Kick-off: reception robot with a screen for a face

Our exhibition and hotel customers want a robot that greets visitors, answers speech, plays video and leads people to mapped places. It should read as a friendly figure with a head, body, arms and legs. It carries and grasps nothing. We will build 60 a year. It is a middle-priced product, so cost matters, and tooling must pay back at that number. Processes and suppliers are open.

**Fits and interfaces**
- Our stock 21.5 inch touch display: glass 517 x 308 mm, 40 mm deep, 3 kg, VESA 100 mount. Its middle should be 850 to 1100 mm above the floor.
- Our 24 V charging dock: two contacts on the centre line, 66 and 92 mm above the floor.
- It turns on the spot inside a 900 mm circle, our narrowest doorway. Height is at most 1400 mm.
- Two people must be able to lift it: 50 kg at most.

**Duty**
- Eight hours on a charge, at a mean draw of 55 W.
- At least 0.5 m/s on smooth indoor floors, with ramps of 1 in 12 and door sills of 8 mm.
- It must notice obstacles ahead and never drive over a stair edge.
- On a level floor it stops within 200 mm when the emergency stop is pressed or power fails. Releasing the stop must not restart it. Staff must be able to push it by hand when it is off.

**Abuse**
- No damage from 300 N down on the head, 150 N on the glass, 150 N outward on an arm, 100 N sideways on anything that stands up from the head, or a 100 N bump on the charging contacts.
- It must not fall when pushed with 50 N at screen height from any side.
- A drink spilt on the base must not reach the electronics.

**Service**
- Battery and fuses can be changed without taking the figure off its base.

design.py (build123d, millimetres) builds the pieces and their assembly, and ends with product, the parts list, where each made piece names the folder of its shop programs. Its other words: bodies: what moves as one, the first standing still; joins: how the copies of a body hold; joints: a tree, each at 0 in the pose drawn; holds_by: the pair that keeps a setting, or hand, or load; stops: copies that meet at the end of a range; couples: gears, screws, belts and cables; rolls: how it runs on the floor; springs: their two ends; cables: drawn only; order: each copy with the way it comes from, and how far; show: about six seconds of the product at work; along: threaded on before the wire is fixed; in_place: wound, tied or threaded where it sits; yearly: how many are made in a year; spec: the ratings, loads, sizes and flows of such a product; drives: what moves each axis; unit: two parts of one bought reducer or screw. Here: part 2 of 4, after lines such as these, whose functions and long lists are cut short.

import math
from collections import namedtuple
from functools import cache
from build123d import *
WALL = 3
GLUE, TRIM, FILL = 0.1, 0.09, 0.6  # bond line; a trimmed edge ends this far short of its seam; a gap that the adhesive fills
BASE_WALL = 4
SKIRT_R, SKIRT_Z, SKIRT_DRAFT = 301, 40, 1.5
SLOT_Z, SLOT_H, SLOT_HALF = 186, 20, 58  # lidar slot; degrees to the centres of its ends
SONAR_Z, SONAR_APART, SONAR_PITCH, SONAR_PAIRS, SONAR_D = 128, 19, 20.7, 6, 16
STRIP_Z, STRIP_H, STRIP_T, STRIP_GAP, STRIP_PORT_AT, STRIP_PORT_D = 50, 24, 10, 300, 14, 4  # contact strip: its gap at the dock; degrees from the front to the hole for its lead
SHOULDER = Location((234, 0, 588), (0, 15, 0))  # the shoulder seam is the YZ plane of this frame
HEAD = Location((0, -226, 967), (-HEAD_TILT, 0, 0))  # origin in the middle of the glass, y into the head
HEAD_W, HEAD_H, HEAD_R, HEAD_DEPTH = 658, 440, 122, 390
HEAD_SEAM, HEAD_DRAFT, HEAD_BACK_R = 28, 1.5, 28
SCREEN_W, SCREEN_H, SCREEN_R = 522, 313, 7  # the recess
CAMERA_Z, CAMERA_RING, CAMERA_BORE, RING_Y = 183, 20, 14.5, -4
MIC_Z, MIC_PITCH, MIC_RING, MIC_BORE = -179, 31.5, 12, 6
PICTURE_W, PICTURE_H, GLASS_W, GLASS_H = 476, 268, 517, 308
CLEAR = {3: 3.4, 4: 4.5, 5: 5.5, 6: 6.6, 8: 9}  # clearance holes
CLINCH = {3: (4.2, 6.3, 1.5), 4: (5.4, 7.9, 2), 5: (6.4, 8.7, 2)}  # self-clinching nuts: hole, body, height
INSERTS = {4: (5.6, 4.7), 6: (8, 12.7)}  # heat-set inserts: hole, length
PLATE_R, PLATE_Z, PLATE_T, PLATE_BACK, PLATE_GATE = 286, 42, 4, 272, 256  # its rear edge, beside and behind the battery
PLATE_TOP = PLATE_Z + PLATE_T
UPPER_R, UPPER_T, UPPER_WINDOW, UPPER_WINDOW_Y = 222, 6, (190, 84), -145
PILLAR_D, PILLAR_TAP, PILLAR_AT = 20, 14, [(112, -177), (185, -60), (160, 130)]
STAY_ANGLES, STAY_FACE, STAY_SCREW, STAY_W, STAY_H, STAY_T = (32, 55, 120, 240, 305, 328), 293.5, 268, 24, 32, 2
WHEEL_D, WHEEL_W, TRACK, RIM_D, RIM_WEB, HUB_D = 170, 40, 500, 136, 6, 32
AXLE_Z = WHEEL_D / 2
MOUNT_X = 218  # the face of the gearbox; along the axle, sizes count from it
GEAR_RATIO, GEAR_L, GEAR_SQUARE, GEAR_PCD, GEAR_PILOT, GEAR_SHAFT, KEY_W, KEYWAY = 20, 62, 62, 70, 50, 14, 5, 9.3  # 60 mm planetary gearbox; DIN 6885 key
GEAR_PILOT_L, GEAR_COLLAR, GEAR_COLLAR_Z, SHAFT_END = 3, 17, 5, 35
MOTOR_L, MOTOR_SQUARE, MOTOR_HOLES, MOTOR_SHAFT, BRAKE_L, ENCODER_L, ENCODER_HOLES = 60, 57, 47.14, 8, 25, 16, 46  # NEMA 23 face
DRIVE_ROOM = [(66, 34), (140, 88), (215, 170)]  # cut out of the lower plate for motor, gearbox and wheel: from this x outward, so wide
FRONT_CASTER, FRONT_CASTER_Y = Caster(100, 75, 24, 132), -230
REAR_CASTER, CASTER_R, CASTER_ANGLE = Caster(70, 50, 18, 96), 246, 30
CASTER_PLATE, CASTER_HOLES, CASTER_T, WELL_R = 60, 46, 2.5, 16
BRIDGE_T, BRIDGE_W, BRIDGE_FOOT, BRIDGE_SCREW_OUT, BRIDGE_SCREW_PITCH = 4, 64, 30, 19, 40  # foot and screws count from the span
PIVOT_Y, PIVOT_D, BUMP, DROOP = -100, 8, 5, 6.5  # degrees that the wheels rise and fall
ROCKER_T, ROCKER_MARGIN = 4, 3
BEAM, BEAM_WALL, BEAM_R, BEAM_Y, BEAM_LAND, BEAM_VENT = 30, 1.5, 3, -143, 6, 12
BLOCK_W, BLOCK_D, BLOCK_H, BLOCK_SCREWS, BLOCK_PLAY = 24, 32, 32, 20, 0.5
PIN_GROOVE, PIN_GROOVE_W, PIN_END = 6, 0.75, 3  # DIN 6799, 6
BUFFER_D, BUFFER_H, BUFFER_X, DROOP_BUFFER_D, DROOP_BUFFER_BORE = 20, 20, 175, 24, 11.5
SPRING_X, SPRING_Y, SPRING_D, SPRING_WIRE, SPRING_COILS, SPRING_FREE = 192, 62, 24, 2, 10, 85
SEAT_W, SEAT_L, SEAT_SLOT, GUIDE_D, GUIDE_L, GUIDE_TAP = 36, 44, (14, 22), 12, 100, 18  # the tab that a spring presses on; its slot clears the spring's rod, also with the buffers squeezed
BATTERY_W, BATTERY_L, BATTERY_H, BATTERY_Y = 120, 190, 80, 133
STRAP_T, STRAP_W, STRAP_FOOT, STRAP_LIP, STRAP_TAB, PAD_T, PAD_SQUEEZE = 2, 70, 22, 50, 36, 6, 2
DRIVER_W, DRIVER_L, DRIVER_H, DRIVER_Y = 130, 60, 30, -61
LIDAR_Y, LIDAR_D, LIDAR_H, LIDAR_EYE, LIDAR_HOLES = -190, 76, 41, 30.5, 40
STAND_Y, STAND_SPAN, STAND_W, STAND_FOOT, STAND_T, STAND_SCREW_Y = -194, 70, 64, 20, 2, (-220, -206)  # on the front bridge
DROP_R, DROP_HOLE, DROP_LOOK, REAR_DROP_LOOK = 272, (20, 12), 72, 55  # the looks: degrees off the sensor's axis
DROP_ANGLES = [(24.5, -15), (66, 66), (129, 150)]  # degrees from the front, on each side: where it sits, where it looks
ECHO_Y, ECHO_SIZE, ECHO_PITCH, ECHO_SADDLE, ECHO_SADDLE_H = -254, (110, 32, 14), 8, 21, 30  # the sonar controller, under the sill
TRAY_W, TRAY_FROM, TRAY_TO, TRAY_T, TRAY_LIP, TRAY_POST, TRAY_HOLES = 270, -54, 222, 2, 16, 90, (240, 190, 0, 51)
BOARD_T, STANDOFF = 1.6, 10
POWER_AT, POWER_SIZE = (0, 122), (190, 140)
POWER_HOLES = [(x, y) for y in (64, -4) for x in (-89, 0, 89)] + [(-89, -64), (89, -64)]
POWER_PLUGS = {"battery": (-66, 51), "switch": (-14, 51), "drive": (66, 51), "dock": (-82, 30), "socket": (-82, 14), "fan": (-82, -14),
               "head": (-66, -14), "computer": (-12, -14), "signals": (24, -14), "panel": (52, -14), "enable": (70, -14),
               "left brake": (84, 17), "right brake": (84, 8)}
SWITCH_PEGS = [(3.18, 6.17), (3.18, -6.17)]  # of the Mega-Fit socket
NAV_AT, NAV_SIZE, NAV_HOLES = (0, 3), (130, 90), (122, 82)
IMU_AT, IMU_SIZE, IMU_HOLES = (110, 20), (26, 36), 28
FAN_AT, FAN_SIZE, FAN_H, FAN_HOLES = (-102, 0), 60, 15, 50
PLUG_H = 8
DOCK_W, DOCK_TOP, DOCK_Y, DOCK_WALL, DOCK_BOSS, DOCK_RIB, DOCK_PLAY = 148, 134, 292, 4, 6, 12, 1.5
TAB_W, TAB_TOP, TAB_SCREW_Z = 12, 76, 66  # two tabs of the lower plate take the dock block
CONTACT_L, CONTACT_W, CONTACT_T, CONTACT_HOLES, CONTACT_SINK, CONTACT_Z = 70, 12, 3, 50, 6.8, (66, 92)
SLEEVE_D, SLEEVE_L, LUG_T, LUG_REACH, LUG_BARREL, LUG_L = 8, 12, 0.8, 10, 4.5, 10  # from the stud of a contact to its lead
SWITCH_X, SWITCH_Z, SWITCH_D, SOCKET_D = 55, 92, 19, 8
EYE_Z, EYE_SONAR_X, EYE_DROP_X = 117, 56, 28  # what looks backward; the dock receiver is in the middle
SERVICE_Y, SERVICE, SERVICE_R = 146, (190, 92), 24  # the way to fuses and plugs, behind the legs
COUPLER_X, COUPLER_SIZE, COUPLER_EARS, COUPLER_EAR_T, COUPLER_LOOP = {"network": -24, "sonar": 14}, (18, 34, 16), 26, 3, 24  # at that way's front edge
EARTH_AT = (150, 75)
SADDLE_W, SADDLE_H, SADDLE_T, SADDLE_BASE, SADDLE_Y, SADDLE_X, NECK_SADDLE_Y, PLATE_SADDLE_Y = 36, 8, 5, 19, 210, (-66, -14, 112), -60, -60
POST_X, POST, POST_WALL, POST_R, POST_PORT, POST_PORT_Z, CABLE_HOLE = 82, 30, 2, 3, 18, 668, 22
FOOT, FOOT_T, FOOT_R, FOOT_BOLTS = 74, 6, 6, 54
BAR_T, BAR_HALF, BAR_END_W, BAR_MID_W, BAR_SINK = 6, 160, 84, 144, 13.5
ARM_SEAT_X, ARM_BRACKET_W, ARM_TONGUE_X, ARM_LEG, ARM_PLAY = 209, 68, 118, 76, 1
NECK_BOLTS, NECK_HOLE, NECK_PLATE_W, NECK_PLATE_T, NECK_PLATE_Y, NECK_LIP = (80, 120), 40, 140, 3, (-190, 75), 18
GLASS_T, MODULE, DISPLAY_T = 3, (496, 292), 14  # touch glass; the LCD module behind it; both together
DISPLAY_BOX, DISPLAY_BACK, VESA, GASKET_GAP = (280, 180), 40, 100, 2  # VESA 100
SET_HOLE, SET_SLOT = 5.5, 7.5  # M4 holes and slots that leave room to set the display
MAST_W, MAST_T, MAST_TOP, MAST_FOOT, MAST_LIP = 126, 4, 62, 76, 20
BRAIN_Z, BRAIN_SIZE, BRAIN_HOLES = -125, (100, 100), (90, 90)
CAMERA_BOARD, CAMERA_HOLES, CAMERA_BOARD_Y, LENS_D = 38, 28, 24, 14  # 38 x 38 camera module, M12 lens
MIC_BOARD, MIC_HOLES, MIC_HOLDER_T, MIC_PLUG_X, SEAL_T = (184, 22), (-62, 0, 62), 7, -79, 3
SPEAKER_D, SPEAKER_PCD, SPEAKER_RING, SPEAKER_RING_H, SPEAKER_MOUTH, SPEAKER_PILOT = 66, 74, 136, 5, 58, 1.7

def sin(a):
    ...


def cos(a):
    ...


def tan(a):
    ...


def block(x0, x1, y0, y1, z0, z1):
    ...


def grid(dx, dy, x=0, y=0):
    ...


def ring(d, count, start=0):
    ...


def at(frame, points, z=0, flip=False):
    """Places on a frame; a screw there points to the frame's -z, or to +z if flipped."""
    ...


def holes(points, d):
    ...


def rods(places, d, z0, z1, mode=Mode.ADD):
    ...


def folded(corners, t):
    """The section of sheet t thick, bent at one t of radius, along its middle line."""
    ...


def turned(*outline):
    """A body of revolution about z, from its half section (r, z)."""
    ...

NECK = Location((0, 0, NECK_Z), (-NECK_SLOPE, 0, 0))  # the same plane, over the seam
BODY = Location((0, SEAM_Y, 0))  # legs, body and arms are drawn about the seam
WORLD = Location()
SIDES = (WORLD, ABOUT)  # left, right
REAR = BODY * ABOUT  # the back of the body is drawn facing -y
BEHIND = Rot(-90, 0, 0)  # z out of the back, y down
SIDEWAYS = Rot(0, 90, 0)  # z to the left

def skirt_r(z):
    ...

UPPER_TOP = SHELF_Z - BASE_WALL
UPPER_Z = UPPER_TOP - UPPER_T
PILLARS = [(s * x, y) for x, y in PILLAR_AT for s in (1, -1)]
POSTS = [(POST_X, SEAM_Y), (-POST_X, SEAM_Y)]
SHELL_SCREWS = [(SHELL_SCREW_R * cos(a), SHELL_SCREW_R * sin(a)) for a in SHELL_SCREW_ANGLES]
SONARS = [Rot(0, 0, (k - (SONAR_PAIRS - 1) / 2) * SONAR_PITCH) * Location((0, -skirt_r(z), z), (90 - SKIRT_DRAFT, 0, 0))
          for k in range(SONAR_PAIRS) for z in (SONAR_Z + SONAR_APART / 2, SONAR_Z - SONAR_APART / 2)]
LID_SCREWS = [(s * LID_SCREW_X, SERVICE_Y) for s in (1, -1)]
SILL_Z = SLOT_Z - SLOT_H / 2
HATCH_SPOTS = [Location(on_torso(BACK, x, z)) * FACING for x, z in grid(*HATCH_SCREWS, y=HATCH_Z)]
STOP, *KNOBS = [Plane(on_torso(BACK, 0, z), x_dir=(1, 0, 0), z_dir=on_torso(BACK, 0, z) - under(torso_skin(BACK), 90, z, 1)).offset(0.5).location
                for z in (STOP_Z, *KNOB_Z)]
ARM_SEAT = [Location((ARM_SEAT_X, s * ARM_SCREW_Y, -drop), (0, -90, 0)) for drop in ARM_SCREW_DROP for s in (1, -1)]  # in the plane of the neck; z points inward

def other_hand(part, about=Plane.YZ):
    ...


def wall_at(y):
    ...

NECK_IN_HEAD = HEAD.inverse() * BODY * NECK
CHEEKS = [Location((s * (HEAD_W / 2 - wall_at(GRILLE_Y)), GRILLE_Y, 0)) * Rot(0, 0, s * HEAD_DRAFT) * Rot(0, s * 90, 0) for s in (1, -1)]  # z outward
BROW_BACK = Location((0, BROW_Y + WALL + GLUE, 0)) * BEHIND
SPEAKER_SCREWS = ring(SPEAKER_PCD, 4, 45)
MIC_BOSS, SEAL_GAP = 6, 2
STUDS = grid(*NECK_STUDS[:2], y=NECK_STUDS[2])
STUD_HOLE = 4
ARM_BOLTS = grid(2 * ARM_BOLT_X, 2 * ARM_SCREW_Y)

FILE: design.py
def make_arm_bracket():
    """Screwed into the shoulder on the bench; its tongue passes the rim of the body, and is screwed from above."""
    x, z = ARM_SEAT_X - BAR_T / 2, -1.5 * BAR_T
    with BuildPart() as bracket:
        with BuildSketch(Plane.XZ):
            add(folded([(ARM_TONGUE_X, z), (x, z), (x, -ARM_LEG)], BAR_T))
        extrude(amount=ARM_BRACKET_W / 2, both=True)
        fillet(bracket.edges().filter_by(Axis.X).group_by(Axis.Z)[0] + bracket.edges().filter_by(Axis.Z).group_by(Axis.X)[0], 6)
        rods(ARM_SEAT, CLEAR[6], 0, BAR_T, Mode.SUBTRACT)
        rods(at(WORLD, ARM_BOLTS[::2]), 6, -2 * BAR_T, -BAR_T, Mode.SUBTRACT)
    return bracket.part


def make_neck_plate():
    x, z = (NECK_PLATE_W - NECK_PLATE_T) / 2, NECK_PLATE_T / 2
    with BuildPart() as plate:
        with BuildSketch(Plane.XZ.offset(-NECK_PLATE_Y[1])):
            add(folded([(-x, NECK_LIP), (-x, z), (x, z), (x, NECK_LIP)], NECK_PLATE_T))
        extrude(amount=NECK_PLATE_Y[1] - NECK_PLATE_Y[0])
        for points, d in (([(0, 0)], NECK_HOLE), (grid(*NECK_BOLTS), CLEAR[6]), (STUDS, STUD_HOLE)):
            rods(at(WORLD, points), d, 0, NECK_PLATE_T, Mode.SUBTRACT)
        fillet(plate.edges().filter_by(Axis.X).group_by(Axis.Z)[-1], 4)
    return plate.part


MAST = Location((0, DISPLAY_BACK, 0)) * BEHIND
BRAIN = Location((0, DISPLAY_BACK, BRAIN_Z)) * BEHIND
MAST_SOLE = WALL + NECK_PLATE_T


def make_display_bracket():
    """Drawn in the head's frame: it stands on the neck plate and takes the weight of display and computer."""
    y = DISPLAY_BACK + MAST_T / 2
    z = -HEAD_H / 2 + wall_at(y) + (MAST_SOLE + MAST_T / 2) / cos(HEAD_DRAFT)
    x = (MAST_W - MAST_T) / 2
    with BuildPart() as mast:
        with BuildSketch(Plane.YZ):
            add(folded([(y + MAST_FOOT, z + MAST_FOOT * tan(HEAD_DRAFT)), (y, z), (y, MAST_TOP)], MAST_T))
        extrude(amount=MAST_W / 2 - 2 * MAST_T - 2, both=True)
        with BuildSketch(Plane.XY.offset(MAST_TOP)):
            add(folded([(-x, y + MAST_LIP), (-x, y), (x, y), (x, y + MAST_LIP)], MAST_T))
        extrude(amount=z + 24 - MAST_TOP)
        rods(at(MAST, grid(VESA, VESA)), SET_HOLE, 0, MAST_T, Mode.SUBTRACT)
        rods(at(BRAIN, grid(*BRAIN_HOLES)), CLINCH[3][0], 0, MAST_T, Mode.SUBTRACT)
        with BuildSketch(*[Plane(p) for p in at(NECK_IN_HEAD, STUDS, MAST_SOLE - 1)]):
            SlotOverall(SET_SLOT, CLEAR[4], rotation=90)
        extrude(amount=MAST_T + 2, mode=Mode.SUBTRACT)
    return mast.part


# ---------------------------------------------------------------- chassis
DRIVES = [side * Location((MOUNT_X, 0, AXLE_Z)) * SIDEWAYS for side in SIDES]  # z along the axle, outward
GEAR_SCREWS, MOTOR_SCREWS = ring(GEAR_PCD, 4, 45), grid(MOTOR_HOLES, MOTOR_HOLES)
ENCODER_SCREWS = ring(ENCODER_HOLES, 2, 90)
CASTERS = [REAR_CASTER, REAR_CASTER, FRONT_CASTER]
WELLS = [Rot(0, 0, s * CASTER_ANGLE) * Location((0, CASTER_R, 0)) for s in (-1, 1)] + [Location((0, FRONT_CASTER_Y, 0), (0, 0, 180))]  # y outward
CASTER_FRAMES = [Location(well.position) for well in WELLS]
CASTER_SCREWS = grid(CASTER_HOLES, CASTER_HOLES)
BRIDGE_HOLES = {caster: grid(caster.span + 2 * BRIDGE_SCREW_OUT, BRIDGE_SCREW_PITCH) for caster in CASTERS}
BRIDGE_SCREWS = [tuple(p.position)[:2] for well, caster in zip(WELLS, CASTERS) for p in at(well, BRIDGE_HOLES[caster])]
BLOCKS = [(s * (MOUNT_X - BLOCK_PLAY - BLOCK_W / 2), PIVOT_Y) for s in (1, -1)]
BLOCK_HOLES = [(0, BLOCK_SCREWS / 2), (0, -BLOCK_SCREWS / 2)]
PIVOT_SCREWS = [(x, y + dy) for x, y in BLOCKS for dx, dy in BLOCK_HOLES]
BUFFERS = [(s * BUFFER_X, BEAM_Y) for s in (1, -1)]
GUIDES = [(s * SPRING_X, SPRING_Y) for s in (1, -1)]
STRAP_SPAN = BATTERY_L + 1
STRAP_HOLES = (STRAP_W - 20, STRAP_SPAN + 2 * STRAP_T + STRAP_FOOT + 4)
STAND_SCREWS = [(s * ((STAND_SPAN + STAND_FOOT) / 2 + STAND_T + 2), y) for y in STAND_SCREW_Y for s in (1, -1)]
DRIVER_HOLES = (DRIVER_W + 12, DRIVER_L - 16)
DROP_SEATS = [Rot(0, 0, s * a) * Location((0, -DROP_R, 0), (0, 0, s * (look - a))) for a, look in DROP_ANGLES for s in (1, -1)]
DROPS = [seat * Location((0, 0, PLATE_Z), (180, 0, 0)) for seat in DROP_SEATS]  # z down, y the way it looks
PANEL = Location((0, DOCK_Y, 0)) * BEHIND
TAB_SCREWS = [(s * (DOCK_W - TAB_W) / 2, -TAB_SCREW_Z) for s in (1, -1)]
STAYS = [Rot(0, 0, a - 90) for a in STAY_ANGLES]  # x outward
STAY_SCREWS = [tuple((s * Location((STAY_SCREW, 0, 0))).position)[:2] for s in STAYS]
PLATE_M4 = grid(*STRAP_HOLES, y=BATTERY_Y) + grid(*DRIVER_HOLES, y=DRIVER_Y) + [EARTH_AT]


def make_lower_plate():
    """Drawn in its place."""
    y, z = DOCK_Y - DOCK_WALL - PLATE_T / 2, PLATE_Z + PLATE_T / 2
    with BuildPart() as plate:
        with BuildSketch(Plane.XY.offset(PLATE_Z)) as outline:
            Circle(PLATE_R)
            for x, width in DRIVE_ROOM:
                with Locations((x + PLATE_R / 2, 0), (-x - PLATE_R / 2, 0)):
                    Rectangle(PLATE_R, width, mode=Mode.SUBTRACT)
            for well, caster in zip(WELLS, CASTERS):
                with Locations(well * Location((0, 2 * BRIDGE_T))):
                    RectangleRounded(caster.span + 4 * BRIDGE_T, caster.span + 4 * BRIDGE_T, WELL_R, mode=Mode.SUBTRACT)
            fillet([v for v in outline.vertices() if abs(v.Y) < WHEEL_D / 2 + 1 or Vector(v).length > PLATE_R - 1 and v.Y < PLATE_BACK], 3)
            with Locations((0, PLATE_BACK + PLATE_R / 2)):
                Rectangle(2 * PLATE_R, PLATE_R, mode=Mode.SUBTRACT)
            with Locations((0, PLATE_GATE + PLATE_R / 2)):
                Rectangle(DOCK_W - 2 * TAB_W, PLATE_R, mode=Mode.SUBTRACT)
            holes(PILLARS + BUFFERS + GUIDES, CLEAR[6])
            holes(PIVOT_SCREWS, CLEAR[5])
            with Locations(*STAYS), Locations((STAY_SCREW, 0)):
                SlotOverall(12, CLEAR[5], mode=Mode.SUBTRACT)
            with Locations(*DROP_SEATS):
                Rectangle(*DROP_HOLE, mode=Mode.SUBTRACT)
            holes(PLATE_M4 + grid(*TRAY_HOLES), 4)
        extrude(amount=PLATE_T)
        with BuildSketch(Plane.YZ.offset(DOCK_W / 2 - TAB_W), Plane.YZ.offset(-DOCK_W / 2)):
            add(folded([(PLATE_GATE, z), (y, z), (y, TAB_TOP)], PLATE_T))
        extrude(amount=TAB_W)
        rods(at(PANEL, TAB_SCREWS, -DOCK_WALL), 4, -PLATE_T, 0, Mode.SUBTRACT)
        rods(at(WORLD, BRIDGE_SCREWS), 5, PLATE_Z, PLATE_TOP, Mode.SUBTRACT)
    return plate.part


COUPLERS = {name: Location((x, SERVICE_Y - (SERVICE[1] + COUPLER_SIZE[1]) / 2, UPPER_Z), (180, 0, 0)) for name, x in COUPLER_X.items()}  # z down, y forward
COUPLER_HOLES = [(COUPLER_EARS / 2, 0), (-COUPLER_EARS / 2, 0)]


def make_upper_plate():
    with BuildPart() as plate:
        with BuildSketch():
            Circle(UPPER_R)
            holes(POSTS, CABLE_HOLE)
            holes([p for x, y in POSTS for p in grid(FOOT_BOLTS, FOOT_BOLTS, x, y)], CLEAR[8])
            holes(PILLARS, CLEAR[6])
            holes(SHELL_SCREWS, CLINCH[5][0])
            holes(LID_SCREWS, CLINCH[4][0])
            holes([tuple(p.position)[:2] for coupler in COUPLERS.values() for p in at(coupler, COUPLER_HOLES)], 3)
            for y, size in ((SERVICE_Y, SERVICE), (UPPER_WINDOW_Y, UPPER_WINDOW)):
                with Locations((0, y)):
                    RectangleRounded(*size, SERVICE_R, mode=Mode.SUBTRACT)
        extrude(amount=UPPER_T)
    return plate.part


PILLAR_L, EDGE = UPPER_Z - PLATE_TOP, 0.5


def tapped_end(place, d, pitch, depth):
    """A blind thread, down from the place: major diameter to its depth, then the drill's core and point."""
    core, drilled = (d - pitch) / 2, depth + 3 * pitch
    add(turned((0, 0), (d / 2, 0), (d / 2, -depth), (core, -depth), (core, -drilled), (0, -drilled - core * tan(31))).moved(place), mode=Mode.SUBTRACT)


def make_pillar():
    with BuildPart() as pillar:
        with BuildSketch():
            Circle(PILLAR_D / 2)
        extrude(amount=PILLAR_L)
        chamfer(pillar.edges().filter_by(GeomType.CIRCLE), EDGE)
        for end in at(WORLD, [(0, 0)], PILLAR_L) + at(WORLD, [(0, 0)], 0, True):
            tapped_end(end, 6, 1, PILLAR_TAP)
    return pillar.part


PIVOT_Z = PLATE_TOP + BUFFER_H  # level with the tops of the buffers
BEAM_Z = round(PIVOT_Z + (PIVOT_Y - BEAM_Y) * tan(BUMP), 1)  # its underside meets the middle of the front buffers as the wheels rise
SEAT_Z = round(PIVOT_Z + (SPRING_Y - PIVOT_Y + DROOP_BUFFER_D / 2) * tan(DROOP), 1)  # and that of the tabs the edge of the rear ones, as they fall
SPRING_Z = SEAT_Z + ROCKER_T
SPRING_L = PLATE_TOP + GUIDE_L - SPRING_Z


@cache
def make_left_rocker():
    """Drawn in its place: a cheek that is welded to the beam at its nose, takes the gearbox, and ends in a tab for the spring."""
    t, half = ROCKER_T, GEAR_SQUARE / 2 + ROCKER_MARGIN
    nose, root, tail, bend = BEAM_Y - BEAM / 2 - BEAM_LAND, SPRING_Y - SEAT_W / 2, SPRING_Y + SEAT_W / 2, SEAT_Z - t
    x, z = MOUNT_X + t / 2, SEAT_Z + t / 2
    with BuildPart() as rocker:
        with BuildSketch(Plane.YZ.offset(MOUNT_X)) as cheek:
            Polygon((nose, BEAM_Z - BEAM_LAND), (PIVOT_Y, AXLE_Z - half), (root, AXLE_Z - half), (tail, bend - 3 * t), (tail, bend), (root, bend), (root, bend - t / 2),
                    (half, bend - t / 2), (half, AXLE_Z + half), (-half, AXLE_Z + half), (nose, BEAM_Z + BEAM + BEAM_LAND), align=None)
            fillet([v for v in cheek.vertices() if abs(v.Y - bend) > t], BEAM_LAND)
            holes([(0, AXLE_Z)], GEAR_PILOT + 0.4)
            with Locations((0, AXLE_Z)):
                holes(GEAR_SCREWS, CLEAR[5])
            holes([(PIVOT_Y, PIVOT_Z)], PIVOT_D)
            holes([(BEAM_Y, BEAM_Z + BEAM / 2)], BEAM_VENT)
        extrude(amount=t)
        with BuildSketch(Plane.XZ.offset(-tail)):
            add(folded([(x, bend - t), (x, z), (MOUNT_X - SEAT_L, z)], t))
        extrude(amount=SEAT_W)
        fillet(rocker.edges().filter_by(Axis.Z).group_by(Axis.X)[0], BEAM_LAND)
        with BuildSketch(Plane.XY.offset(SEAT_Z)):
            with Locations(GUIDES[0]):
                SlotOverall(*SEAT_SLOT[::-1], rotation=90)
        extrude(amount=t, mode=Mode.SUBTRACT)
    return rocker.part


def make_right_rocker():
    return other_hand(make_left_rocker())


def make_rocker_beam():
    """Square tube. It makes the two wheels rise and fall together, so that the figure doesn't sway sideways."""
    with BuildPart() as beam:
        with BuildSketch():
            RectangleRounded(BEAM, BEAM, BEAM_R)
            RectangleRounded(BEAM - 2 * BEAM_WALL, BEAM - 2 * BEAM_WALL, BEAM_R - BEAM_WALL, mode=Mode.SUBTRACT)
        extrude(amount=MOUNT_X, both=True)
    return beam.part


def make_rocker_spring():
    return sleeve(SPRING_D - 2 * SPRING_WIRE, SPRING_D, 0, SPRING_L)


def hat(span, height, length, t):
    """A top-hat section on y = 0, span wide and height high inside."""
    x, z = (span + t) / 2, height + t / 2
    return folded([(-length / 2, t / 2), (-x, t / 2), (-x, z), (x, z), (x, t / 2), (length / 2, t / 2)], t)


def round_feet(part, axis, r):
    ends = part.edges().filter_by(Axis.Z).group_by(axis)
    fillet(ends[0] + ends[-1], r)


BRIDGE_Z = PLATE_Z - BRIDGE_T


@cache
def make_caster_bridge(caster):
    """The lower plate lies on its feet."""
    height = caster.height - BRIDGE_Z
    with BuildPart() as bridge:
        with BuildSketch(Plane.XZ):
            add(hat(caster.span, height, caster.span + 2 * BRIDGE_FOOT, BRIDGE_T))
        extrude(amount=BRIDGE_W / 2, both=True)
        round_feet(bridge, Axis.X, 6)
        rods(at(WORLD, BRIDGE_HOLES[caster]), CLEAR[5], 0, BRIDGE_T, Mode.SUBTRACT)
        rods(at(WORLD, CASTER_SCREWS), 5, height, height + BRIDGE_T, Mode.SUBTRACT)
    return bridge.part


STAND_Z = FRONT_CASTER.height + BRIDGE_T


def make_front_bridge():
    """It also carries the lidar."""
    with BuildPart() as bridge:
        add(make_caster_bridge(FRONT_CASTER))
        rods(at(WELLS[2].inverse(), STAND_SCREWS, -BRIDGE_Z), 4, FRONT_CASTER.height, STAND_Z, Mode.SUBTRACT)
    return bridge.part


def make_pivot_block():
    """Acetal: it is its own bearing."""
    with BuildPart() as part:
        Box(BLOCK_W, BLOCK_D, BLOCK_H, align=(Align.CENTER, Align.CENTER, Align.MIN))
        rods([Location((0, 0, PIVOT_Z - PLATE_TOP)) * SIDEWAYS], PIVOT_D, -BLOCK_W, BLOCK_W, Mode.SUBTRACT)
        rods(at(WORLD, BLOCK_HOLES), CLEAR[5], 0, BLOCK_H, Mode.SUBTRACT)
    return part.part


PIN_D, PIN_GRIP = PIVOT_D - 0.06, BLOCK_W + BLOCK_PLAY + ROCKER_T + 0.6
PIN_L = PIN_GRIP + 2 * (PIN_GROOVE_W + PIN_END)


def make_pivot_pin():
    with BuildPart() as pin:
        Cylinder(PIN_D / 2, PIN_L)
        chamfer(pin.edges().filter_by(GeomType.CIRCLE), EDGE)
        with BuildSketch(Plane.XY.offset(PIN_GRIP / 2), Plane.XY.offset(-PIN_GRIP / 2 - PIN_GROOVE_W)):
            Circle(PIVOT_D)
            Circle(PIN_GROOVE / 2, mode=Mode.SUBTRACT)
        extrude(amount=PIN_GROOVE_W, mode=Mode.SUBTRACT)
    return pin.part


STRAP_H = BATTERY_H + PAD_T - PAD_SQUEEZE
STRAP_LIP_Y = STRAP_SPAN / 2 - STRAP_LIP


def make_battery_bracket():
    """One at each end. With the dock block and the rear one off, the battery slides out through the skirt."""
    x, y, z = (BATTERY_W + 1 + STRAP_T) / 2, (STRAP_SPAN + STRAP_T) / 2, STRAP_H + STRAP_T / 2
    with BuildPart() as strap:
        with BuildSketch(Plane.YZ):
            add(folded([(STRAP_LIP_Y, z), (y, z), (y, STRAP_T / 2), (y + STRAP_T / 2 + STRAP_FOOT, STRAP_T / 2)], STRAP_T))
        extrude(amount=STRAP_W / 2, both=True)
        fillet(strap.edges().filter_by(Axis.Z).group_by(Axis.Y)[-1], 5)
        with BuildSketch(Plane.XZ.offset(-STRAP_LIP_Y)):
            add(folded([(-x, z - 24), (-x, z), (x, z), (x, z - 24)], STRAP_T))
        extrude(amount=-STRAP_TAB)
        with BuildSketch():
            with Locations(*grid(*STRAP_HOLES)[2:]):
                SlotOverall(SET_SLOT, CLEAR[4], rotation=90)
        extrude(amount=STRAP_T, mode=Mode.SUBTRACT)
    return strap.part


def make_battery_pad():
    with BuildPart() as pad:
        with BuildSketch():
            with Locations((0, STRAP_LIP_Y + STRAP_TAB / 2)):
                RectangleRounded(STRAP_W - 10, STRAP_TAB - 6, 5)
        extrude(amount=PAD_T)
    return pad.part


LIDAR_Z = SLOT_Z - LIDAR_EYE
LIDAR_SCREWS = grid(LIDAR_HOLES, LIDAR_HOLES)


def make_lidar_bracket():
    height = LIDAR_Z - STAND_Z - STAND_T
    with BuildPart() as stand:
        with BuildSketch(Plane.XZ):
            add(hat(STAND_SPAN, height, STAND_SPAN + 2 * STAND_T + 2 * STAND_FOOT, STAND_T))
        extrude(amount=STAND_W / 2, both=True)
        round_feet(stand, Axis.X, 5)
        rods(at(Location((0, -STAND_Y, 0)), STAND_SCREWS), CLEAR[4], 0, STAND_T, Mode.SUBTRACT)
        rods(at(Location((0, LIDAR_Y - STAND_Y, 0)), LIDAR_SCREWS), CLEAR[3], height, height + STAND_T, Mode.SUBTRACT)
    return stand.part


TRAY_Z = PLATE_TOP + TRAY_POST
BOARD_Z = TRAY_Z + STANDOFF
IMU_SCREWS = [(0, IMU_HOLES / 2), (0, -IMU_HOLES / 2)]
BOARD_SCREWS = [(u + x, v + y) for (u, v), screws in ((POWER_AT, POWER_HOLES), (NAV_AT, grid(*NAV_HOLES)), (IMU_AT, IMU_SCREWS)) for x, y in screws]
FAN_SCREWS = grid(FAN_HOLES, FAN_HOLES, *FAN_AT)


def make_control_tray():
    x, z = (TRAY_W + TRAY_T) / 2, TRAY_T / 2
    with BuildPart() as tray:
        with BuildSketch(Plane.XZ.offset(-TRAY_TO)):
            add(folded([(-x, TRAY_LIP), (-x, z), (x, z), (x, TRAY_LIP)], TRAY_T))
        extrude(amount=TRAY_TO - TRAY_FROM)
        fillet(tray.edges().filter_by(Axis.X).group_by(Axis.Z)[-1], 4)
        for points, d in ((grid(*TRAY_HOLES), CLEAR[4]), (BOARD_SCREWS, CLINCH[3][0]), (FAN_SCREWS, CLINCH[4][0]), ([FAN_AT], FAN_SIZE - 6)):
            rods(at(WORLD, points), d, 0, TRAY_T, Mode.SUBTRACT)
    return tray.part


def make_power_board():
    with BuildPart() as board:
        with BuildSketch():
            RectangleRounded(*POWER_SIZE, 3)
            holes(POWER_HOLES, 3.2)
            with Locations(POWER_PLUGS["switch"]):
                holes(SWITCH_PEGS, 3)
        extrude(amount=BOARD_T)
    return board.part


STAY_PAD_Z = STAY_H - 9


def make_shell_bracket():
    """Set out along the plate's slot, from below, until its rubber pad steadies the skirt."""
    x, z = STAY_FACE - STAY_T / 2, STAY_T / 2
    with BuildPart() as stay:
        with BuildSketch(Plane.XZ):
            add(folded([(STAY_SCREW - 14, z), (x, z), (x, STAY_H)], STAY_T))
        extrude(amount=STAY_W / 2, both=True)
        fillet(stay.edges().filter_by(Axis.X).group_by(Axis.Z)[-1] + stay.edges().filter_by(Axis.Z).group_by(Axis.X)[0], 4)
        rods(at(WORLD, [(STAY_SCREW, 0)]), CLINCH[5][0], 0, STAY_T, Mode.SUBTRACT)
    return stay.part


CONTACTS = at(PANEL, [(0, -z) for z in CONTACT_Z], DOCK_BOSS)
CONTACT_SCREWS = [(CONTACT_HOLES / 2, 0), (-CONTACT_HOLES / 2, 0)]
SWITCH, SOCKET = at(PANEL, [(SWITCH_X, -SWITCH_Z), (-SWITCH_X, -SWITCH_Z)])
*REAR_SONARS, RECEIVER, REAR_DROP = at(PANEL, [(x, -EYE_Z) for x in (EYE_SONAR_X, -EYE_SONAR_X, 0, EYE_DROP_X)])


def make_dock_block():
    """Closes the battery's way, insulates the dock contacts, and takes the main switch, the charging socket and the rear sensors. Screwed from behind."""
    x, back, foot = DOCK_W / 2, DOCK_Y - DOCK_WALL, SKIRT_Z + 1
    with BuildPart() as dock:
        add(block(-x, x, back - DOCK_RIB, DOCK_Y, foot, DOCK_TOP))
        add(block(DOCK_WALL - x, x - DOCK_WALL, back - DOCK_RIB, back, foot + DOCK_WALL, DOCK_TOP - DOCK_WALL), mode=Mode.SUBTRACT)
        for start in (-x, x - TAB_W - 0.5):
            add(block(start, start + TAB_W + 0.5, back - DOCK_RIB, back, foot, TAB_TOP + 0.5), mode=Mode.SUBTRACT)
        with BuildSketch(*[Plane(c) for c in CONTACTS]):
            RectangleRounded(CONTACT_L + 4, CONTACT_W + 4, 4)
        extrude(amount=-DOCK_BOSS)
        rods([p for c in CONTACTS for p in at(c, CONTACT_SCREWS)], CLEAR[3], -DOCK_BOSS - DOCK_WALL, 0, Mode.SUBTRACT)
        rods(CONTACTS, SLEEVE_D + 1, -DOCK_BOSS - DOCK_WALL, 0, Mode.SUBTRACT)
        rods([SWITCH], SWITCH_D + 0.4, -DOCK_WALL, 0, Mode.SUBTRACT)
        rods([SOCKET], SOCKET_D + 0.4, -DOCK_WALL, 0, Mode.SUBTRACT)
        rods(at(PANEL, TAB_SCREWS), CLEAR[4], -DOCK_WALL, 0, Mode.SUBTRACT)
        rods([*REAR_SONARS, RECEIVER], SONAR_D, -DOCK_WALL, 0, Mode.SUBTRACT)
        with BuildSketch(Plane(REAR_DROP)):
            Rectangle(*DROP_HOLE)
        extrude(amount=-DOCK_WALL, mode=Mode.SUBTRACT)
    return dock.part


def make_dock_contact():
    """Its two screws only hold it. A stud, clinched flush in its middle, draws the lead's lug and a brass sleeve against its back: no plastic lies in that clamp."""
    with BuildPart() as contact:
        with BuildSketch():
            RectangleRounded(CONTACT_L, CONTACT_W, 2)
            Circle(STUD_HOLE / 2, mode=Mode.SUBTRACT)
        extrude(amount=CONTACT_T)
        with Locations(*at(WORLD, CONTACT_SCREWS, CONTACT_T)):
            CounterSinkHole(CLEAR[3] / 2, CONTACT_SINK / 2, CONTACT_T, 90)
    return contact.part


# ---------------------------------------------------------------- standard parts, to their catalogue sizes
PITCH = {3: 0.5, 4: 0.7, 5: 0.8, 6: 1, 8: 1.25}
HEADS = {  # across, high, key
    "ISO4762": {3: (5.5, 3, 2.5), 4: (7, 4, 3), 5: (8.5, 5, 4), 6: (10, 6, 5), 8: (13, 8, 6)},
    "ISO7380": {3: (5.7, 1.65, 2), 4: (7.6, 2.2, 2.5), 5: (9.5, 2.75, 3), 6: (10.5, 3.3, 4)},
    "ISO10642": {3: (6.72, 1.86, 2), 5: (11.2, 3.1, 3), 6: (13.44, 3.72, 4)},
    "TAPPING": {2.2: (4.2, 1.8, 1.5)}}

NUTS = {3: (5.5, 2.4, 4), 4: (7, 3.2, 5), 5: (8, 4.7, 6.2), 6: (10, 5.2, 7), 8: (13, 6.8, 9.2)}  # across flats, hexagon, height with the nylon ring
WASHERS = {4: (4.3, 9, 0.8), 5: (5.3, 10, 1), 8: (8.4, 16, 1.6)}
E_CLIP_D, E_CLIP_T, WIDE_WASHER = 12, 0.7, (5.5, 18, 2)  # DIN 440
CONTACT_WASHER, SPRING_WASHER = (3.2, 9, 0.8), (6.4, 30, 1.5)  # DIN 9021; a repair washer


def hexagon(flats, z0, z1, mode=Mode.ADD):
    corners = [(x, y, z0) for x, y in ring(flats / cos(30), 6)]
    add(Solid.extrude(Face(Wire.make_polygon(corners)), (0, 0, z1 - z0)), mode=mode)


def sleeve(bore, outer, z0, z1):
    return turned((bore / 2, z0), (outer / 2, z0), (outer / 2, z1), (bore / 2, z1))


def washer(bore, outer, t):
    return sleeve(bore, outer, 0, t)


def screw(kind, d, length):
    across, high, key = HEADS[kind][d]
    r, tip = across / 2, 0.8 * d if kind == "TAPPING" else 0.12 * d
    top = 0 if kind == "ISO10642" else high
    head = {"ISO4762": [(d / 2, 0), (r, 0), (r, 0.9 * high), (r - 0.1 * high, high)], "ISO10642": [(d / 2, -high), (r, 0)]}.get(
        kind, [(d / 2, 0), (r, 0), (r, 0.15 * high), (0.85 * r, 0.55 * high), (0.5 * r, high)])
    with BuildPart() as part:
        add(turned((0, -length), (0.1 * d if kind == "TAPPING" else d / 2 - tip, -length), (d / 2, tip - length), *head, (0, top)))
        hexagon(key, top - 0.55 * high, top, Mode.SUBTRACT)
    return part.part


def nut(d, flats, high, collar=0):
    with BuildPart() as part:
        hexagon(flats, 0, high)
        if collar:
            rods([WORLD], 0.94 * flats, high, collar)
        rods([WORLD], d, 0, max(high, collar), Mode.SUBTRACT)
    return part.part


@cache
def standard(code):
    kind, size = code.split()
    d, length = ([float(v) for v in size.lstrip("M").split("x")] + [0])[:2]
    if kind in HEADS:
        return screw(kind, d, length)
    with BuildPart() as part:
        if kind == "ISO4017":
            add(turned((0, 0), (0, -length), (0.4 * d, -length), (d / 2, 0.1 * d - length), (d / 2, 0)))
            hexagon(NUTS[d][0], 0, 2 * d / 3)
        elif kind == "ISO10511":
            add(nut(d, *NUTS[d]))
        elif kind == "ISO4035":
            add(nut(d, NUTS[d][0], d / 2))
        elif kind == "ISO7089":
            add(washer(*WASHERS[d]))
        elif kind == "CLINCH":
            add([sleeve(d, CLINCH[d][0], -0.9, 0), sleeve(d, CLINCH[d][1], 0, CLINCH[d][2])])
        elif kind == "STANDOFF":
            add(sleeve(d, CLINCH[d][0], 0, length))
        elif kind == "STUD":
            rods([WORLD], d, 0, length)
        elif kind == "INSERT":
            add(sleeve(d, d + 1, -length, 0))
        elif kind == "DIN6799":
            add(sleeve(d, E_CLIP_D, 0, E_CLIP_T))
            add(block(0, E_CLIP_D, -0.42 * d, 0.42 * d, 0, E_CLIP_T), mode=Mode.SUBTRACT)
        elif kind == "FOOT":
            add(turned((0, 0), (0, -length), (0.42 * d, -length), (d / 2, 0)))
        elif kind == "JACK":
            add(turned((0, -8), (0, -13), (3.25, -13), (3.25, -8), (4, -8), (4, 0), (5, 0), (5, 2), (d / 2, 2), (d / 2, -7), (0, -7)))
    return part.part


def make_insert(d):
    """As set: its knurl, 0.7 larger, is melted into the plastic"""
    hole, length = INSERTS[d]
    return sleeve(d, hole, -length, 0)


# ---------------------------------------------------------------- bought units
RUN = 0.04  # play inside a bought unit
GEAR_D, GEAR_FLANGE_T, GEAR_ROOM, GEAR_ROOM_Z, GEAR_TAP, SUN_D, SUN_END, SHAFT_TAP = 60, 12, 46, (-50, -14), 10, 16, -34, 12.5
KEY_L, KEY_Z, KEY_DEPTH = 20, 20, 3
MOTOR_FLANGE_T, MOTOR_PILOT, MOTOR_SHAFT_L, MOTOR_FLAT, ROTOR_D, ROTOR_Z = 5, 38.1, 21, 3.5, 28, (-50, -10)
ENCODER_D, ENCODER_EAR_T, LEAD_BOX = 30, 3, (9, 20, 12)  # the box that takes a lead: high, wide, long
MOTOR_BACK = -GEAR_L - MOTOR_L
BRAKE_BACK = MOTOR_BACK - BRAKE_L


def make_gearbox():
    with BuildPart() as case:
        rods([WORLD], GEAR_D, -GEAR_L, 0)
        for z, side in ((-GEAR_FLANGE_T, GEAR_SQUARE), (-GEAR_L, MOTOR_SQUARE + 3)):
            with BuildSketch(Plane.XY.offset(z)):
                RectangleRounded(side, side, 4)
            extrude(amount=GEAR_FLANGE_T)
        rods([WORLD], GEAR_PILOT, 0, GEAR_PILOT_L)
        chamfer(case.edges().group_by(Axis.Z)[-1], 0.3)
        for d, z0, z1 in ((GEAR_ROOM, *GEAR_ROOM_Z), (GEAR_COLLAR + RUN, GEAR_ROOM_Z[1], GEAR_PILOT_L), (SUN_D + RUN, -GEAR_L, GEAR_ROOM_Z[0]), (MOTOR_PILOT + RUN, -GEAR_L, 2 - GEAR_L)):
            rods([WORLD], d, z0, z1, Mode.SUBTRACT)
        rods(at(WORLD, GEAR_SCREWS), 5, -GEAR_TAP, 0, Mode.SUBTRACT)
        rods(at(WORLD, MOTOR_SCREWS), 4, -GEAR_L, GEAR_TAP - GEAR_L, Mode.SUBTRACT)
    return case.part


def make_key():
    """DIN 6885 A, drawn in its keyway."""
    with BuildPart() as key:
        with BuildSketch(Plane.YZ.offset(GEAR_SHAFT / 2 - KEY_DEPTH)):
            with Locations((0, KEY_Z)):
                SlotOverall(KEY_L, KEY_W, rotation=90)
        extrude(amount=KEY_W)
    return key.part


def make_output_shaft():
    with BuildPart() as shaft:
        rods([WORLD], GEAR_ROOM - 1, SUN_END + 0.1, GEAR_ROOM_Z[1] - 0.1)
        rods([WORLD], GEAR_SHAFT - 0.02, SUN_END + 0.1, SHAFT_END)
        rods([WORLD], GEAR_COLLAR, SUN_END + 0.1, GEAR_COLLAR_Z)
        chamfer(shaft.edges().group_by(Axis.Z)[-1], EDGE)
        rods([WORLD], 5, SHAFT_END - SHAFT_TAP, SHAFT_END, Mode.SUBTRACT)
        add(make_key(), mode=Mode.SUBTRACT)
    return shaft.part


def motor_shaft(z0, z1):
    return Solid.make_cylinder(MOTOR_SHAFT / 2, z1 - z0, Plane.XY.offset(z0)).cut(block(MOTOR_FLAT, MOTOR_SHAFT, -MOTOR_SHAFT, MOTOR_SHAFT, 2 - GEAR_L, z1))


def make_sun():
    with BuildPart() as sun:
        rods([WORLD], SUN_D, 3 - GEAR_L, SUN_END)
        rods([WORLD], SUN_D + 6, GEAR_ROOM_Z[0] + 0.1, GEAR_ROOM_Z[0] + 5)
        add(motor_shaft(-GEAR_L, MOTOR_SHAFT_L + 1 - GEAR_L), mode=Mode.SUBTRACT)
    return sun.part


def lead_box(radius, z):
    high, wide, long = LEAD_BOX
    return block(-radius - high, -radius + 2, -wide / 2, wide / 2, z - long / 2, z + long / 2)


def make_motor_stator():
    with BuildPart() as stator:
        rods([WORLD], MOTOR_SQUARE, MOTOR_BACK, -GEAR_L)
        with BuildSketch(Plane.XY.offset(-GEAR_L)):
            RectangleRounded(MOTOR_SQUARE, MOTOR_SQUARE, 4)
            holes(MOTOR_SCREWS, CLEAR[4])
        extrude(amount=-MOTOR_FLANGE_T)
        rods([WORLD], MOTOR_PILOT, -GEAR_L, 1.6 - GEAR_L)
        add(lead_box(MOTOR_SQUARE / 2, MOTOR_BACK + MOTOR_L / 2))
        rods([WORLD], ROTOR_D + 1, ROTOR_Z[0] - GEAR_L - 0.1, ROTOR_Z[1] - GEAR_L + 0.1, Mode.SUBTRACT)
        rods([WORLD], MOTOR_SHAFT + RUN, MOTOR_BACK, 0, Mode.SUBTRACT)
    return stator.part


def make_motor_brake():
    """On the motor's tail: its springs apply it, its coil frees it."""
    with BuildPart() as brake:
        add(sleeve(MOTOR_SHAFT + RUN, MOTOR_SQUARE, BRAKE_BACK, MOTOR_BACK))
        add(lead_box(MOTOR_SQUARE / 2, BRAKE_BACK + BRAKE_L / 2))
        rods(at(WORLD, ENCODER_SCREWS), 3, BRAKE_BACK, BRAKE_BACK + 7, Mode.SUBTRACT)
    return brake.part


def make_motor_rotor():
    with BuildPart() as rotor:
        add(motor_shaft(BRAKE_BACK - ENCODER_L + 4, MOTOR_SHAFT_L - GEAR_L))
        chamfer(rotor.edges().group_by(Axis.Z)[0], EDGE)
        rods([WORLD], ROTOR_D, ROTOR_Z[0] - GEAR_L, ROTOR_Z[1] - GEAR_L)
    return rotor.part


def make_encoder():
    with BuildPart() as encoder:
        rods([WORLD], ENCODER_D, BRAKE_BACK - ENCODER_L, BRAKE_BACK)
        with BuildSketch(Plane.XY.offset(BRAKE_BACK)):
            SlotCenterToCenter(ENCODER_HOLES, 9, rotation=90)
            holes(ENCODER_SCREWS, CLEAR[3])
        extrude(amount=-ENCODER_EAR_T)
        add(lead_box(ENCODER_D / 2, BRAKE_BACK - ENCODER_L / 2))
        rods([WORLD], MOTOR_SHAFT + 0.4, BRAKE_BACK - ENCODER_L + 2, BRAKE_BACK, Mode.SUBTRACT)
    return encoder.part


WHEEL_IN, HUB_END = (TRACK - WHEEL_W) / 2 - MOUNT_X, SHAFT_END + 1


def make_wheel_rim():
    """Keyed on the gearbox's shaft, and drawn against its collar; it carries about 90 N."""
    with BuildPart() as rim:
        add(sleeve(RIM_D - 8, RIM_D, WHEEL_IN, WHEEL_IN + WHEEL_W))
        with BuildSketch(Plane.XY.offset(WHEEL_IN + (WHEEL_W - RIM_WEB) / 2)):
            Circle(RIM_D / 2 - 1)
            holes(ring(96, 6), 24)
        extrude(amount=RIM_WEB)
        rods([WORLD], HUB_D, GEAR_COLLAR_Z, HUB_END)
        rods([WORLD], GEAR_SHAFT, 0, HUB_END, Mode.SUBTRACT)
        chamfer(rim.faces().sort_by(Axis.Z)[0].inner_wires()[0].edges(), EDGE)
        add(block(0, KEYWAY, -KEY_W / 2, KEY_W / 2, 0, HUB_END), mode=Mode.SUBTRACT)
    return rim.part


def make_tyre():
    with BuildPart() as tyre:
        add(sleeve(RIM_D, WHEEL_D, WHEEL_IN, WHEEL_IN + WHEEL_W))
        fillet(tyre.edges().filter_by(GeomType.CIRCLE).sort_by(SortBy.RADIUS)[-2:], 8)
    return tyre.part


KING_PIN, CROWN_DROP, CROWN_T, CROWN_D, FORK_W, FORK_T, ROLLER_W, ROLLER_PIN = 10, 10, 3, 44, 22, 2, 20, 6


def roller(caster):
    return Location((0, caster.trail, caster.wheel / 2)) * SIDEWAYS


def make_caster_plate(caster):
    under_side, crown = caster.height - CASTER_T, caster.height - CROWN_DROP
    with BuildPart() as plate:
        with BuildSketch(Plane.XY.offset(under_side)):
            RectangleRounded(CASTER_PLATE, CASTER_PLATE, 6)
            holes(CASTER_SCREWS, CLEAR[5])
        extrude(amount=CASTER_T)
        rods([WORLD], CROWN_D - 4, crown + CROWN_T, under_side)
        rods([WORLD], KING_PIN, crown - 1, under_side)
        rods([WORLD], KING_PIN + 6, crown - 2, crown - RUN)
    return plate.part


def make_caster_fork(caster):
    y, z, crown = caster.trail, caster.wheel / 2, caster.height - CROWN_DROP
    with BuildPart() as fork:
        add(sleeve(KING_PIN + RUN, CROWN_D, crown, crown + CROWN_T))
        with BuildSketch(Plane.YZ.offset(FORK_W / 2), Plane.YZ.offset(-FORK_W / 2 - FORK_T)) as leg:
            Polygon((-17, crown), (y - 5, z - 7), (y + 8, z - 7), (17, crown), align=None)
            fillet(leg.vertices().group_by(Axis.Y)[0], 5)
        extrude(amount=FORK_T)
        rods([roller(caster)], ROLLER_PIN, -FORK_W / 2 - FORK_T - 1, FORK_W / 2 + FORK_T + 1)
    return fork.part


def make_caster_wheel(caster):
    axle = [roller(caster)]
    with BuildPart() as wheel:
        rods(axle, caster.wheel, -ROLLER_W / 2, ROLLER_W / 2)
        fillet(wheel.edges().filter_by(GeomType.CIRCLE), 5)
        rods(axle, 14, 0.1 - FORK_W / 2, FORK_W / 2 - 0.1)
        rods(axle, ROLLER_PIN + RUN, -FORK_W, FORK_W, Mode.SUBTRACT)
    return wheel.part


BUFFER_TAP = 8


def make_buffer():
    with BuildPart() as buffer:
        rods([WORLD], BUFFER_D, 0, BUFFER_H)
        rods([WORLD], 6, 0, BUFFER_TAP, Mode.SUBTRACT)
    return buffer.part


def make_spring_guide():
    with BuildPart() as guide:
        rods([WORLD], GUIDE_D, 0, GUIDE_L)
        chamfer(guide.edges().filter_by(GeomType.CIRCLE), EDGE)
        for z in (0, GUIDE_L - GUIDE_TAP):
            rods([WORLD], 6, z, z + GUIDE_TAP, Mode.SUBTRACT)
    return guide.part


def make_lug():
    """A ring terminal, bent square; its barrel is crimped on the lead."""
    with BuildPart() as lug:
        with BuildSketch():
            Circle(SLEEVE_D / 2)
            with Locations((LUG_REACH / 2, 0)):
                Rectangle(LUG_REACH, LUG_BARREL - 1)
            Circle(WASHERS[4][0] / 2, mode=Mode.SUBTRACT)
        extrude(amount=LUG_T)
        rods(at(WORLD, [(LUG_REACH, 0)]), LUG_BARREL, 0, LUG_L)
    return lug.part


def make_coupler():
    """A socket at each end; the plugs are part of the leads"""
    with BuildPart() as coupler:
        with BuildSketch():
            SlotCenterToCenter(COUPLER_EARS, 8)
            holes(COUPLER_HOLES, CLEAR[3])
        extrude(amount=COUPLER_EAR_T)
        Box(*COUPLER_SIZE, align=(Align.CENTER, Align.CENTER, Align.MIN))
    return coupler.part


BATTERY_PLUGS, EAR_T = [(s * 47, BATTERY_L / 2 + PLUG_H, 40) for s in (-1, 1)], 2  # XT60, data
DRIVER_PLUGS = {"left motor": (54, 14), "right motor": (-54, 14), "left encoder": (16, 14), "right encoder": (-16, 14),
                "power": (54, -22), "enable": (32, -22), "can": (14, -22)}


def sockets(points, z, size=(14, 8)):
    add([block(x - size[0] / 2, x + size[0] / 2, y - size[1] / 2, y + size[1] / 2, z, z + PLUG_H) for x, y in points])


def make_battery():
    with BuildPart() as pack:
        Box(BATTERY_W, BATTERY_L, BATTERY_H, align=(Align.CENTER, Align.CENTER, Align.MIN))
        fillet(pack.edges(), 4)
        add([block(x - 8, x + 8, y - PLUG_H, y, z - 4, z + 4) for x, y, z in BATTERY_PLUGS])
    return pack.part


def make_motor_driver():
    with BuildPart() as driver:
        with BuildSketch():
            RectangleRounded(DRIVER_HOLES[0] + 12, DRIVER_L, 3)
            holes(grid(*DRIVER_HOLES), CLEAR[4])
        extrude(amount=EAR_T)
        Box(DRIVER_W, DRIVER_L, DRIVER_H, align=(Align.CENTER, Align.CENTER, Align.MIN))
        sockets(DRIVER_PLUGS.values(), DRIVER_H)
    return driver.part


LIDAR_BASE, LIDAR_LEAD_Z = 20, 8


def make_lidar():
    with BuildPart() as lidar:
        rods([WORLD], LIDAR_D, 0, LIDAR_BASE)
        rods([WORLD], LIDAR_D - 6, LIDAR_BASE, LIDAR_H)
        fillet(lidar.edges().group_by(Axis.Z)[-1], 3)
        add(block(-7, 7, 0, LIDAR_D / 2 + 4, LIDAR_LEAD_Z - 4, LIDAR_LEAD_Z + 4))
        rods(at(WORLD, LIDAR_SCREWS), 3, 0, 6, Mode.SUBTRACT)
    return lidar.part


SONAR_L, SONAR_FLANGE, BARB = 14, 18.6, 0.8


def make_sonar_probe():
    """Pushed into the skirt from outside, until the barb of its rubber collar springs out behind the wall."""
    r, flange, back = SONAR_D / 2, SONAR_FLANGE / 2, -BASE_WALL - 0.4
    with BuildPart() as probe:
        add(turned((0, -SONAR_L), (r - 1, -SONAR_L), (r, 1 - SONAR_L), (r, back - 3), (r + BARB, back), (r, back), (r, 0),
                   (flange, 0), (flange, 0.6), (flange - 0.8, 1.4), (r - 1.5, 1.4), (r - 2.5, 0.2), (0, 0.2)))
    return probe.part


def make_drop_sensor(look):
    """Snaps into a wall of 4; its window looks toward +y, aslant."""
    a, back = DROP_HOLE[1] / 2 - 0.1, -PLATE_T - 0.3
    side = [(a, -SONAR_L), (a, back - 3), (a + BARB, back), (a, back), (a, 0), (a + 2, 0), (a + 2, 1)]
    with BuildPart() as sensor:
        with BuildSketch(Plane.YZ):
            Polygon(*side, (a + 2 - 6 * cos(look), 1 + 6 * sin(look)), *[(-y, z) for y, z in side[::-1]], align=None)
        extrude(amount=DROP_HOLE[0] / 2 - 0.1, both=True)
    return sensor.part


def make_contact_strip():
    """Bonded round the skirt, clear of the dock."""
    foot, top = STRIP_Z, STRIP_Z + STRIP_H
    with BuildPart() as strip:
        add(turned((skirt_r(foot) + GLUE, foot), (skirt_r(foot) + STRIP_T, foot), (skirt_r(top) + STRIP_T, top), (skirt_r(top) + GLUE, top)))
        add(block(-STRIP_GAP / 2, STRIP_GAP / 2, 0, SKIRT_R + 2 * STRIP_T, foot - 1, top + 1), mode=Mode.SUBTRACT)
    return strip.part


PROBE_PLUGS, ECHO_PLUG, STRIP_PLUG = [((k - (len(SONARS) - 1) / 2) * ECHO_PITCH, 3) for k in range(len(SONARS))], (-48, -10), (48, -10)


def make_sonar_controller():
    """z runs down from the sill."""
    with BuildPart() as case:
        with BuildSketch():
            RectangleRounded(*ECHO_SIZE[:2], 4)
        extrude(amount=ECHO_SIZE[2])
        sockets([*PROBE_PLUGS, ECHO_PLUG, STRIP_PLUG], ECHO_SIZE[2], (6, 6))
    return case.part


def make_module(size, screws, plugs, sink=None, socket=(14, 8)):
    """A bought board with its sockets, and the heat sink on its processor."""
    with BuildPart() as module:
        with BuildSketch():
            RectangleRounded(*size, 2)
            holes(screws, 3.2)
        extrude(amount=BOARD_T)
        sockets(plugs, BOARD_T, socket)
        if sink:
            with BuildSketch(Plane.XY.offset(BOARD_T)):
                Rectangle(sink, sink)
            extrude(amount=3)
            with BuildSketch(Plane.XY.offset(BOARD_T)):
                with GridLocations((sink - 1.5) / 7, 0, 8, 1):
                    Rectangle(1.5, sink)
            extrude(amount=12)
    return module.part


FAN_LEAD = (FAN_SIZE / 2 + 3, 0)


def make_fan():
    with BuildPart() as fan:
        with BuildSketch():
            RectangleRounded(FAN_SIZE, FAN_SIZE, 4)
            holes([(0, 0)], FAN_SIZE - 3)
            holes(grid(FAN_HOLES, FAN_HOLES), CLEAR[4])
            Circle(13)
            with PolarLocations(FAN_SIZE / 4 + 5, 4, 45):
                Rectangle(20, 2)
        extrude(amount=FAN_H)
        sockets([FAN_LEAD], 0, (6, 10))
    return fan.part


TRAY_POST_TAP, TRAY_POST_STUD = 10, 6


def make_tray_post():
    with BuildPart() as post:
        hexagon(7, 0, TRAY_POST)
        rods([WORLD], 4, -TRAY_POST_STUD, 0)
        rods([WORLD], 4, TRAY_POST - TRAY_POST_TAP, TRAY_POST, Mode.SUBTRACT)
    return post.part


SWITCH_L, STOP_D, STOP_L, STOP_STEM, STOP_STROKE, STOP_BEZEL = 24, 22, 34, 14, 4, 8
PANEL_NUT_T = 4


def make_main_switch():
    r = SWITCH_D / 2
    with BuildPart() as switch:
        add(turned((0, -SWITCH_L), (r - 1, -SWITCH_L), (r - 1, -14), (r, -14), (r, 0), (r + 1.5, 0), (r + 1.5, 1), (r, 2), (r - 2, 2), (r - 2, 1.5), (0, 1.5)))
    return switch.part


def make_stop_button():
    r = STOP_D / 2
    with BuildPart() as body:
        add(turned((0, -STOP_L), (r - 1, -STOP_L), (r - 1, -16), (r, -16), (r, 0), (15, 0), (15, STOP_BEZEL - 2), (13, STOP_BEZEL), (0, STOP_BEZEL)))
        rods([WORLD], STOP_STEM + RUN, -8 - STOP_STROKE, STOP_BEZEL, Mode.SUBTRACT)
        rods([WORLD], STOP_STEM + 2 + RUN, -8 - STOP_STROKE, -6, Mode.SUBTRACT)
    return body.part


def make_mushroom():
    z = STOP_BEZEL + STOP_STROKE + 1
    with BuildPart() as head:
        rods([WORLD], 40, z, z + 12)
        fillet(head.edges().group_by(Axis.Z)[-1], 8)
        rods([WORLD], STOP_STEM, -8, z)
        rods([WORLD], STOP_STEM + 2, -8, -6)
    return head.part


def make_bush(hole, grip, tail=2.5):
    """A snap-in cable bush; its flange lies on z = 0."""
    r, back = hole / 2, -grip - 0.3
    with BuildPart() as bush:
        add(turned((r - 1.5, back - tail), (r - 0.5, back - tail), (r + BARB, back), (r, back), (r, 0), (r + 2, 0), (r + 2, 1.5), (r - 0.5, 1.5), (r - 1.5, 0.5)))
    return bush.part


def make_saddle(height):
    """A self-adhesive cable clamp on a stem; the cables pass along y."""
    with BuildPart() as saddle:
        with BuildSketch():
            RectangleRounded(SADDLE_BASE, SADDLE_BASE, 2)
        extrude(amount=2)
        rods([WORLD], SADDLE_T, 0, height - SADDLE_H / 2 - 1)
        with BuildSketch(Plane.XZ):
            with Locations((0, height)):
                SlotOverall(SADDLE_W + 4, SADDLE_H + 4)
                SlotOverall(SADDLE_W, SADDLE_H, mode=Mode.SUBTRACT)
        extrude(amount=SADDLE_T / 2 + 0.5, both=True)
    return saddle.part


DISPLAY_PLUG, PICTURE_T, VESA_TAP = (95, 60), 1, 8


def make_display():
    """z runs into the head, from the face of the glass."""
    with BuildPart() as display:
        with BuildSketch():
            RectangleRounded(GLASS_W, GLASS_H, SCREEN_R - 2)
        extrude(amount=GLASS_T)
        with BuildSketch():
            Rectangle(*MODULE)
        extrude(amount=DISPLAY_T)
        with BuildSketch(Plane.XY.offset(DISPLAY_T)):
            RectangleRounded(*DISPLAY_BOX, 10)
        extrude(amount=DISPLAY_BACK - DISPLAY_T)
        add(make_picture_panel(), mode=Mode.SUBTRACT)
        sockets([DISPLAY_PLUG], DISPLAY_BACK, (20, 8))
        rods(at(WORLD, grid(VESA, VESA)), 4, DISPLAY_BACK - VESA_TAP, DISPLAY_BACK, Mode.SUBTRACT)
    return display.part


def make_picture_panel():
    with BuildPart(mode=Mode.PRIVATE) as panel:
        Box(PICTURE_W, PICTURE_H, PICTURE_T, align=(Align.CENTER, Align.CENTER, Align.MIN))
    return panel.part


def make_camera():
    """z runs into the head, from the front of its board."""
    front = -CAMERA_BOARD_Y - 2
    with BuildPart() as camera:
        with BuildSketch():
            RectangleRounded(CAMERA_BOARD, CAMERA_BOARD, 2)
            holes(grid(CAMERA_HOLES, CAMERA_HOLES), 2.4)
        extrude(amount=BOARD_T)
        add(block(-9, 9, -9, 9, -7, 0))
        add(turned((0, -7), (LENS_D / 2, -7), (LENS_D / 2, front), (LENS_D / 2 - 1.5, front), (3, front + 1), (0, front + 0.6)))
        sockets([(0, 0)], BOARD_T)
    return camera.part


SPEAKER_FLANGE_T, SPEAKER_TAG, SPEAKER_TAG_Z = 2, (0, 26), 6


def make_speaker():
    """z runs from the flange to the magnet."""
    r = SPEAKER_D / 2
    with BuildPart() as speaker:
        add(turned((r, 0), (r, SPEAKER_FLANGE_T), (r - 3, SPEAKER_FLANGE_T), (20, 16), (20, 30), (0, 30), (0, 1), (6, 2), (10, 5), (SPEAKER_MOUTH / 2 - 3, 0)))
        with BuildSketch():
            with PolarLocations(SPEAKER_PCD / 2 - 2, 4, 45):
                SlotOverall(11, 7)
            holes(SPEAKER_SCREWS, 2.6)
        extrude(amount=SPEAKER_FLANGE_T)
        sockets([SPEAKER_TAG], SPEAKER_TAG_Z)
    return speaker.part


# ---------------------------------------------------------------- where the pieces go
def on(frames, points=((0, 0),), z=0, flip=False):
    return [p for frame in frames for p in at(frame, points, z, flip)]


PIN_FRAMES = [Location((s * (MOUNT_X + (ROCKER_T - BLOCK_PLAY - BLOCK_W) / 2), PIVOT_Y, PIVOT_Z), (0, s * 90, 0)) for s in (1, -1)]  # z outward
SPRINGS = at(WORLD, GUIDES, SPRING_Z)
POST_FRAMES = at(WORLD, POSTS, UPPER_TOP)
PORTS = [Location((x - math.copysign(POST / 2, x), y, POST_PORT_Z), (0, -math.copysign(90, x), 0)) for x, y in POSTS]
COLLAR = BODY * NECK
ARM_HANGERS = [COLLAR * side for side in SIDES]
ARM_AXES = [hanger * p for hanger in ARM_HANGERS for p in ARM_SEAT]  # z points inward
ARM_FRAMES = [BODY * side * SHOULDER for side in SIDES]
HATCH_FRAMES = [REAR * p for p in HATCH_SPOTS]
BUTTON, RESET, RELEASE = [REAR * p for p in (STOP, *KNOBS)]
SPEAKERS = on([HEAD * cheek for cheek in CHEEKS], z=-WALL - GLUE, flip=True)
CAMERA, MIC_BAR = at(HEAD * BROW_BACK, [(0, -CAMERA_Z), (0, -MIC_Z)])
BATTERY, DRIVER = at(WORLD, [(0, BATTERY_Y), (0, DRIVER_Y)], PLATE_TOP)
STAND, LIDAR = Location((0, STAND_Y, STAND_Z)), Location((0, LIDAR_Y, LIDAR_Z))
LUGS = [place * side for place, side in zip(on(CONTACTS, z=-SLEEVE_L, flip=True), SIDES[::-1])]  # z inward
POWER, NAV, IMU = at(WORLD, [POWER_AT, NAV_AT, IMU_AT], BOARD_Z)
ECHO, = at(WORLD, [(0, ECHO_Y)], SILL_Z - WALL, True)
ECHO_SADDLES = [Rot(0, 0, s * ECHO_SADDLE) * Location((0, ECHO_Y, SILL_Z - WALL), (180, 0, s * 90)) for s in (-1, 1)]  # y runs to the middle
FAN = Location((*FAN_AT, TRAY_Z + TRAY_T))
COMPUTER = HEAD * BRAIN * Location((0, 0, STANDOFF))
MIC_BOARD_Z = MIC_HOLDER_T + SEAL_GAP
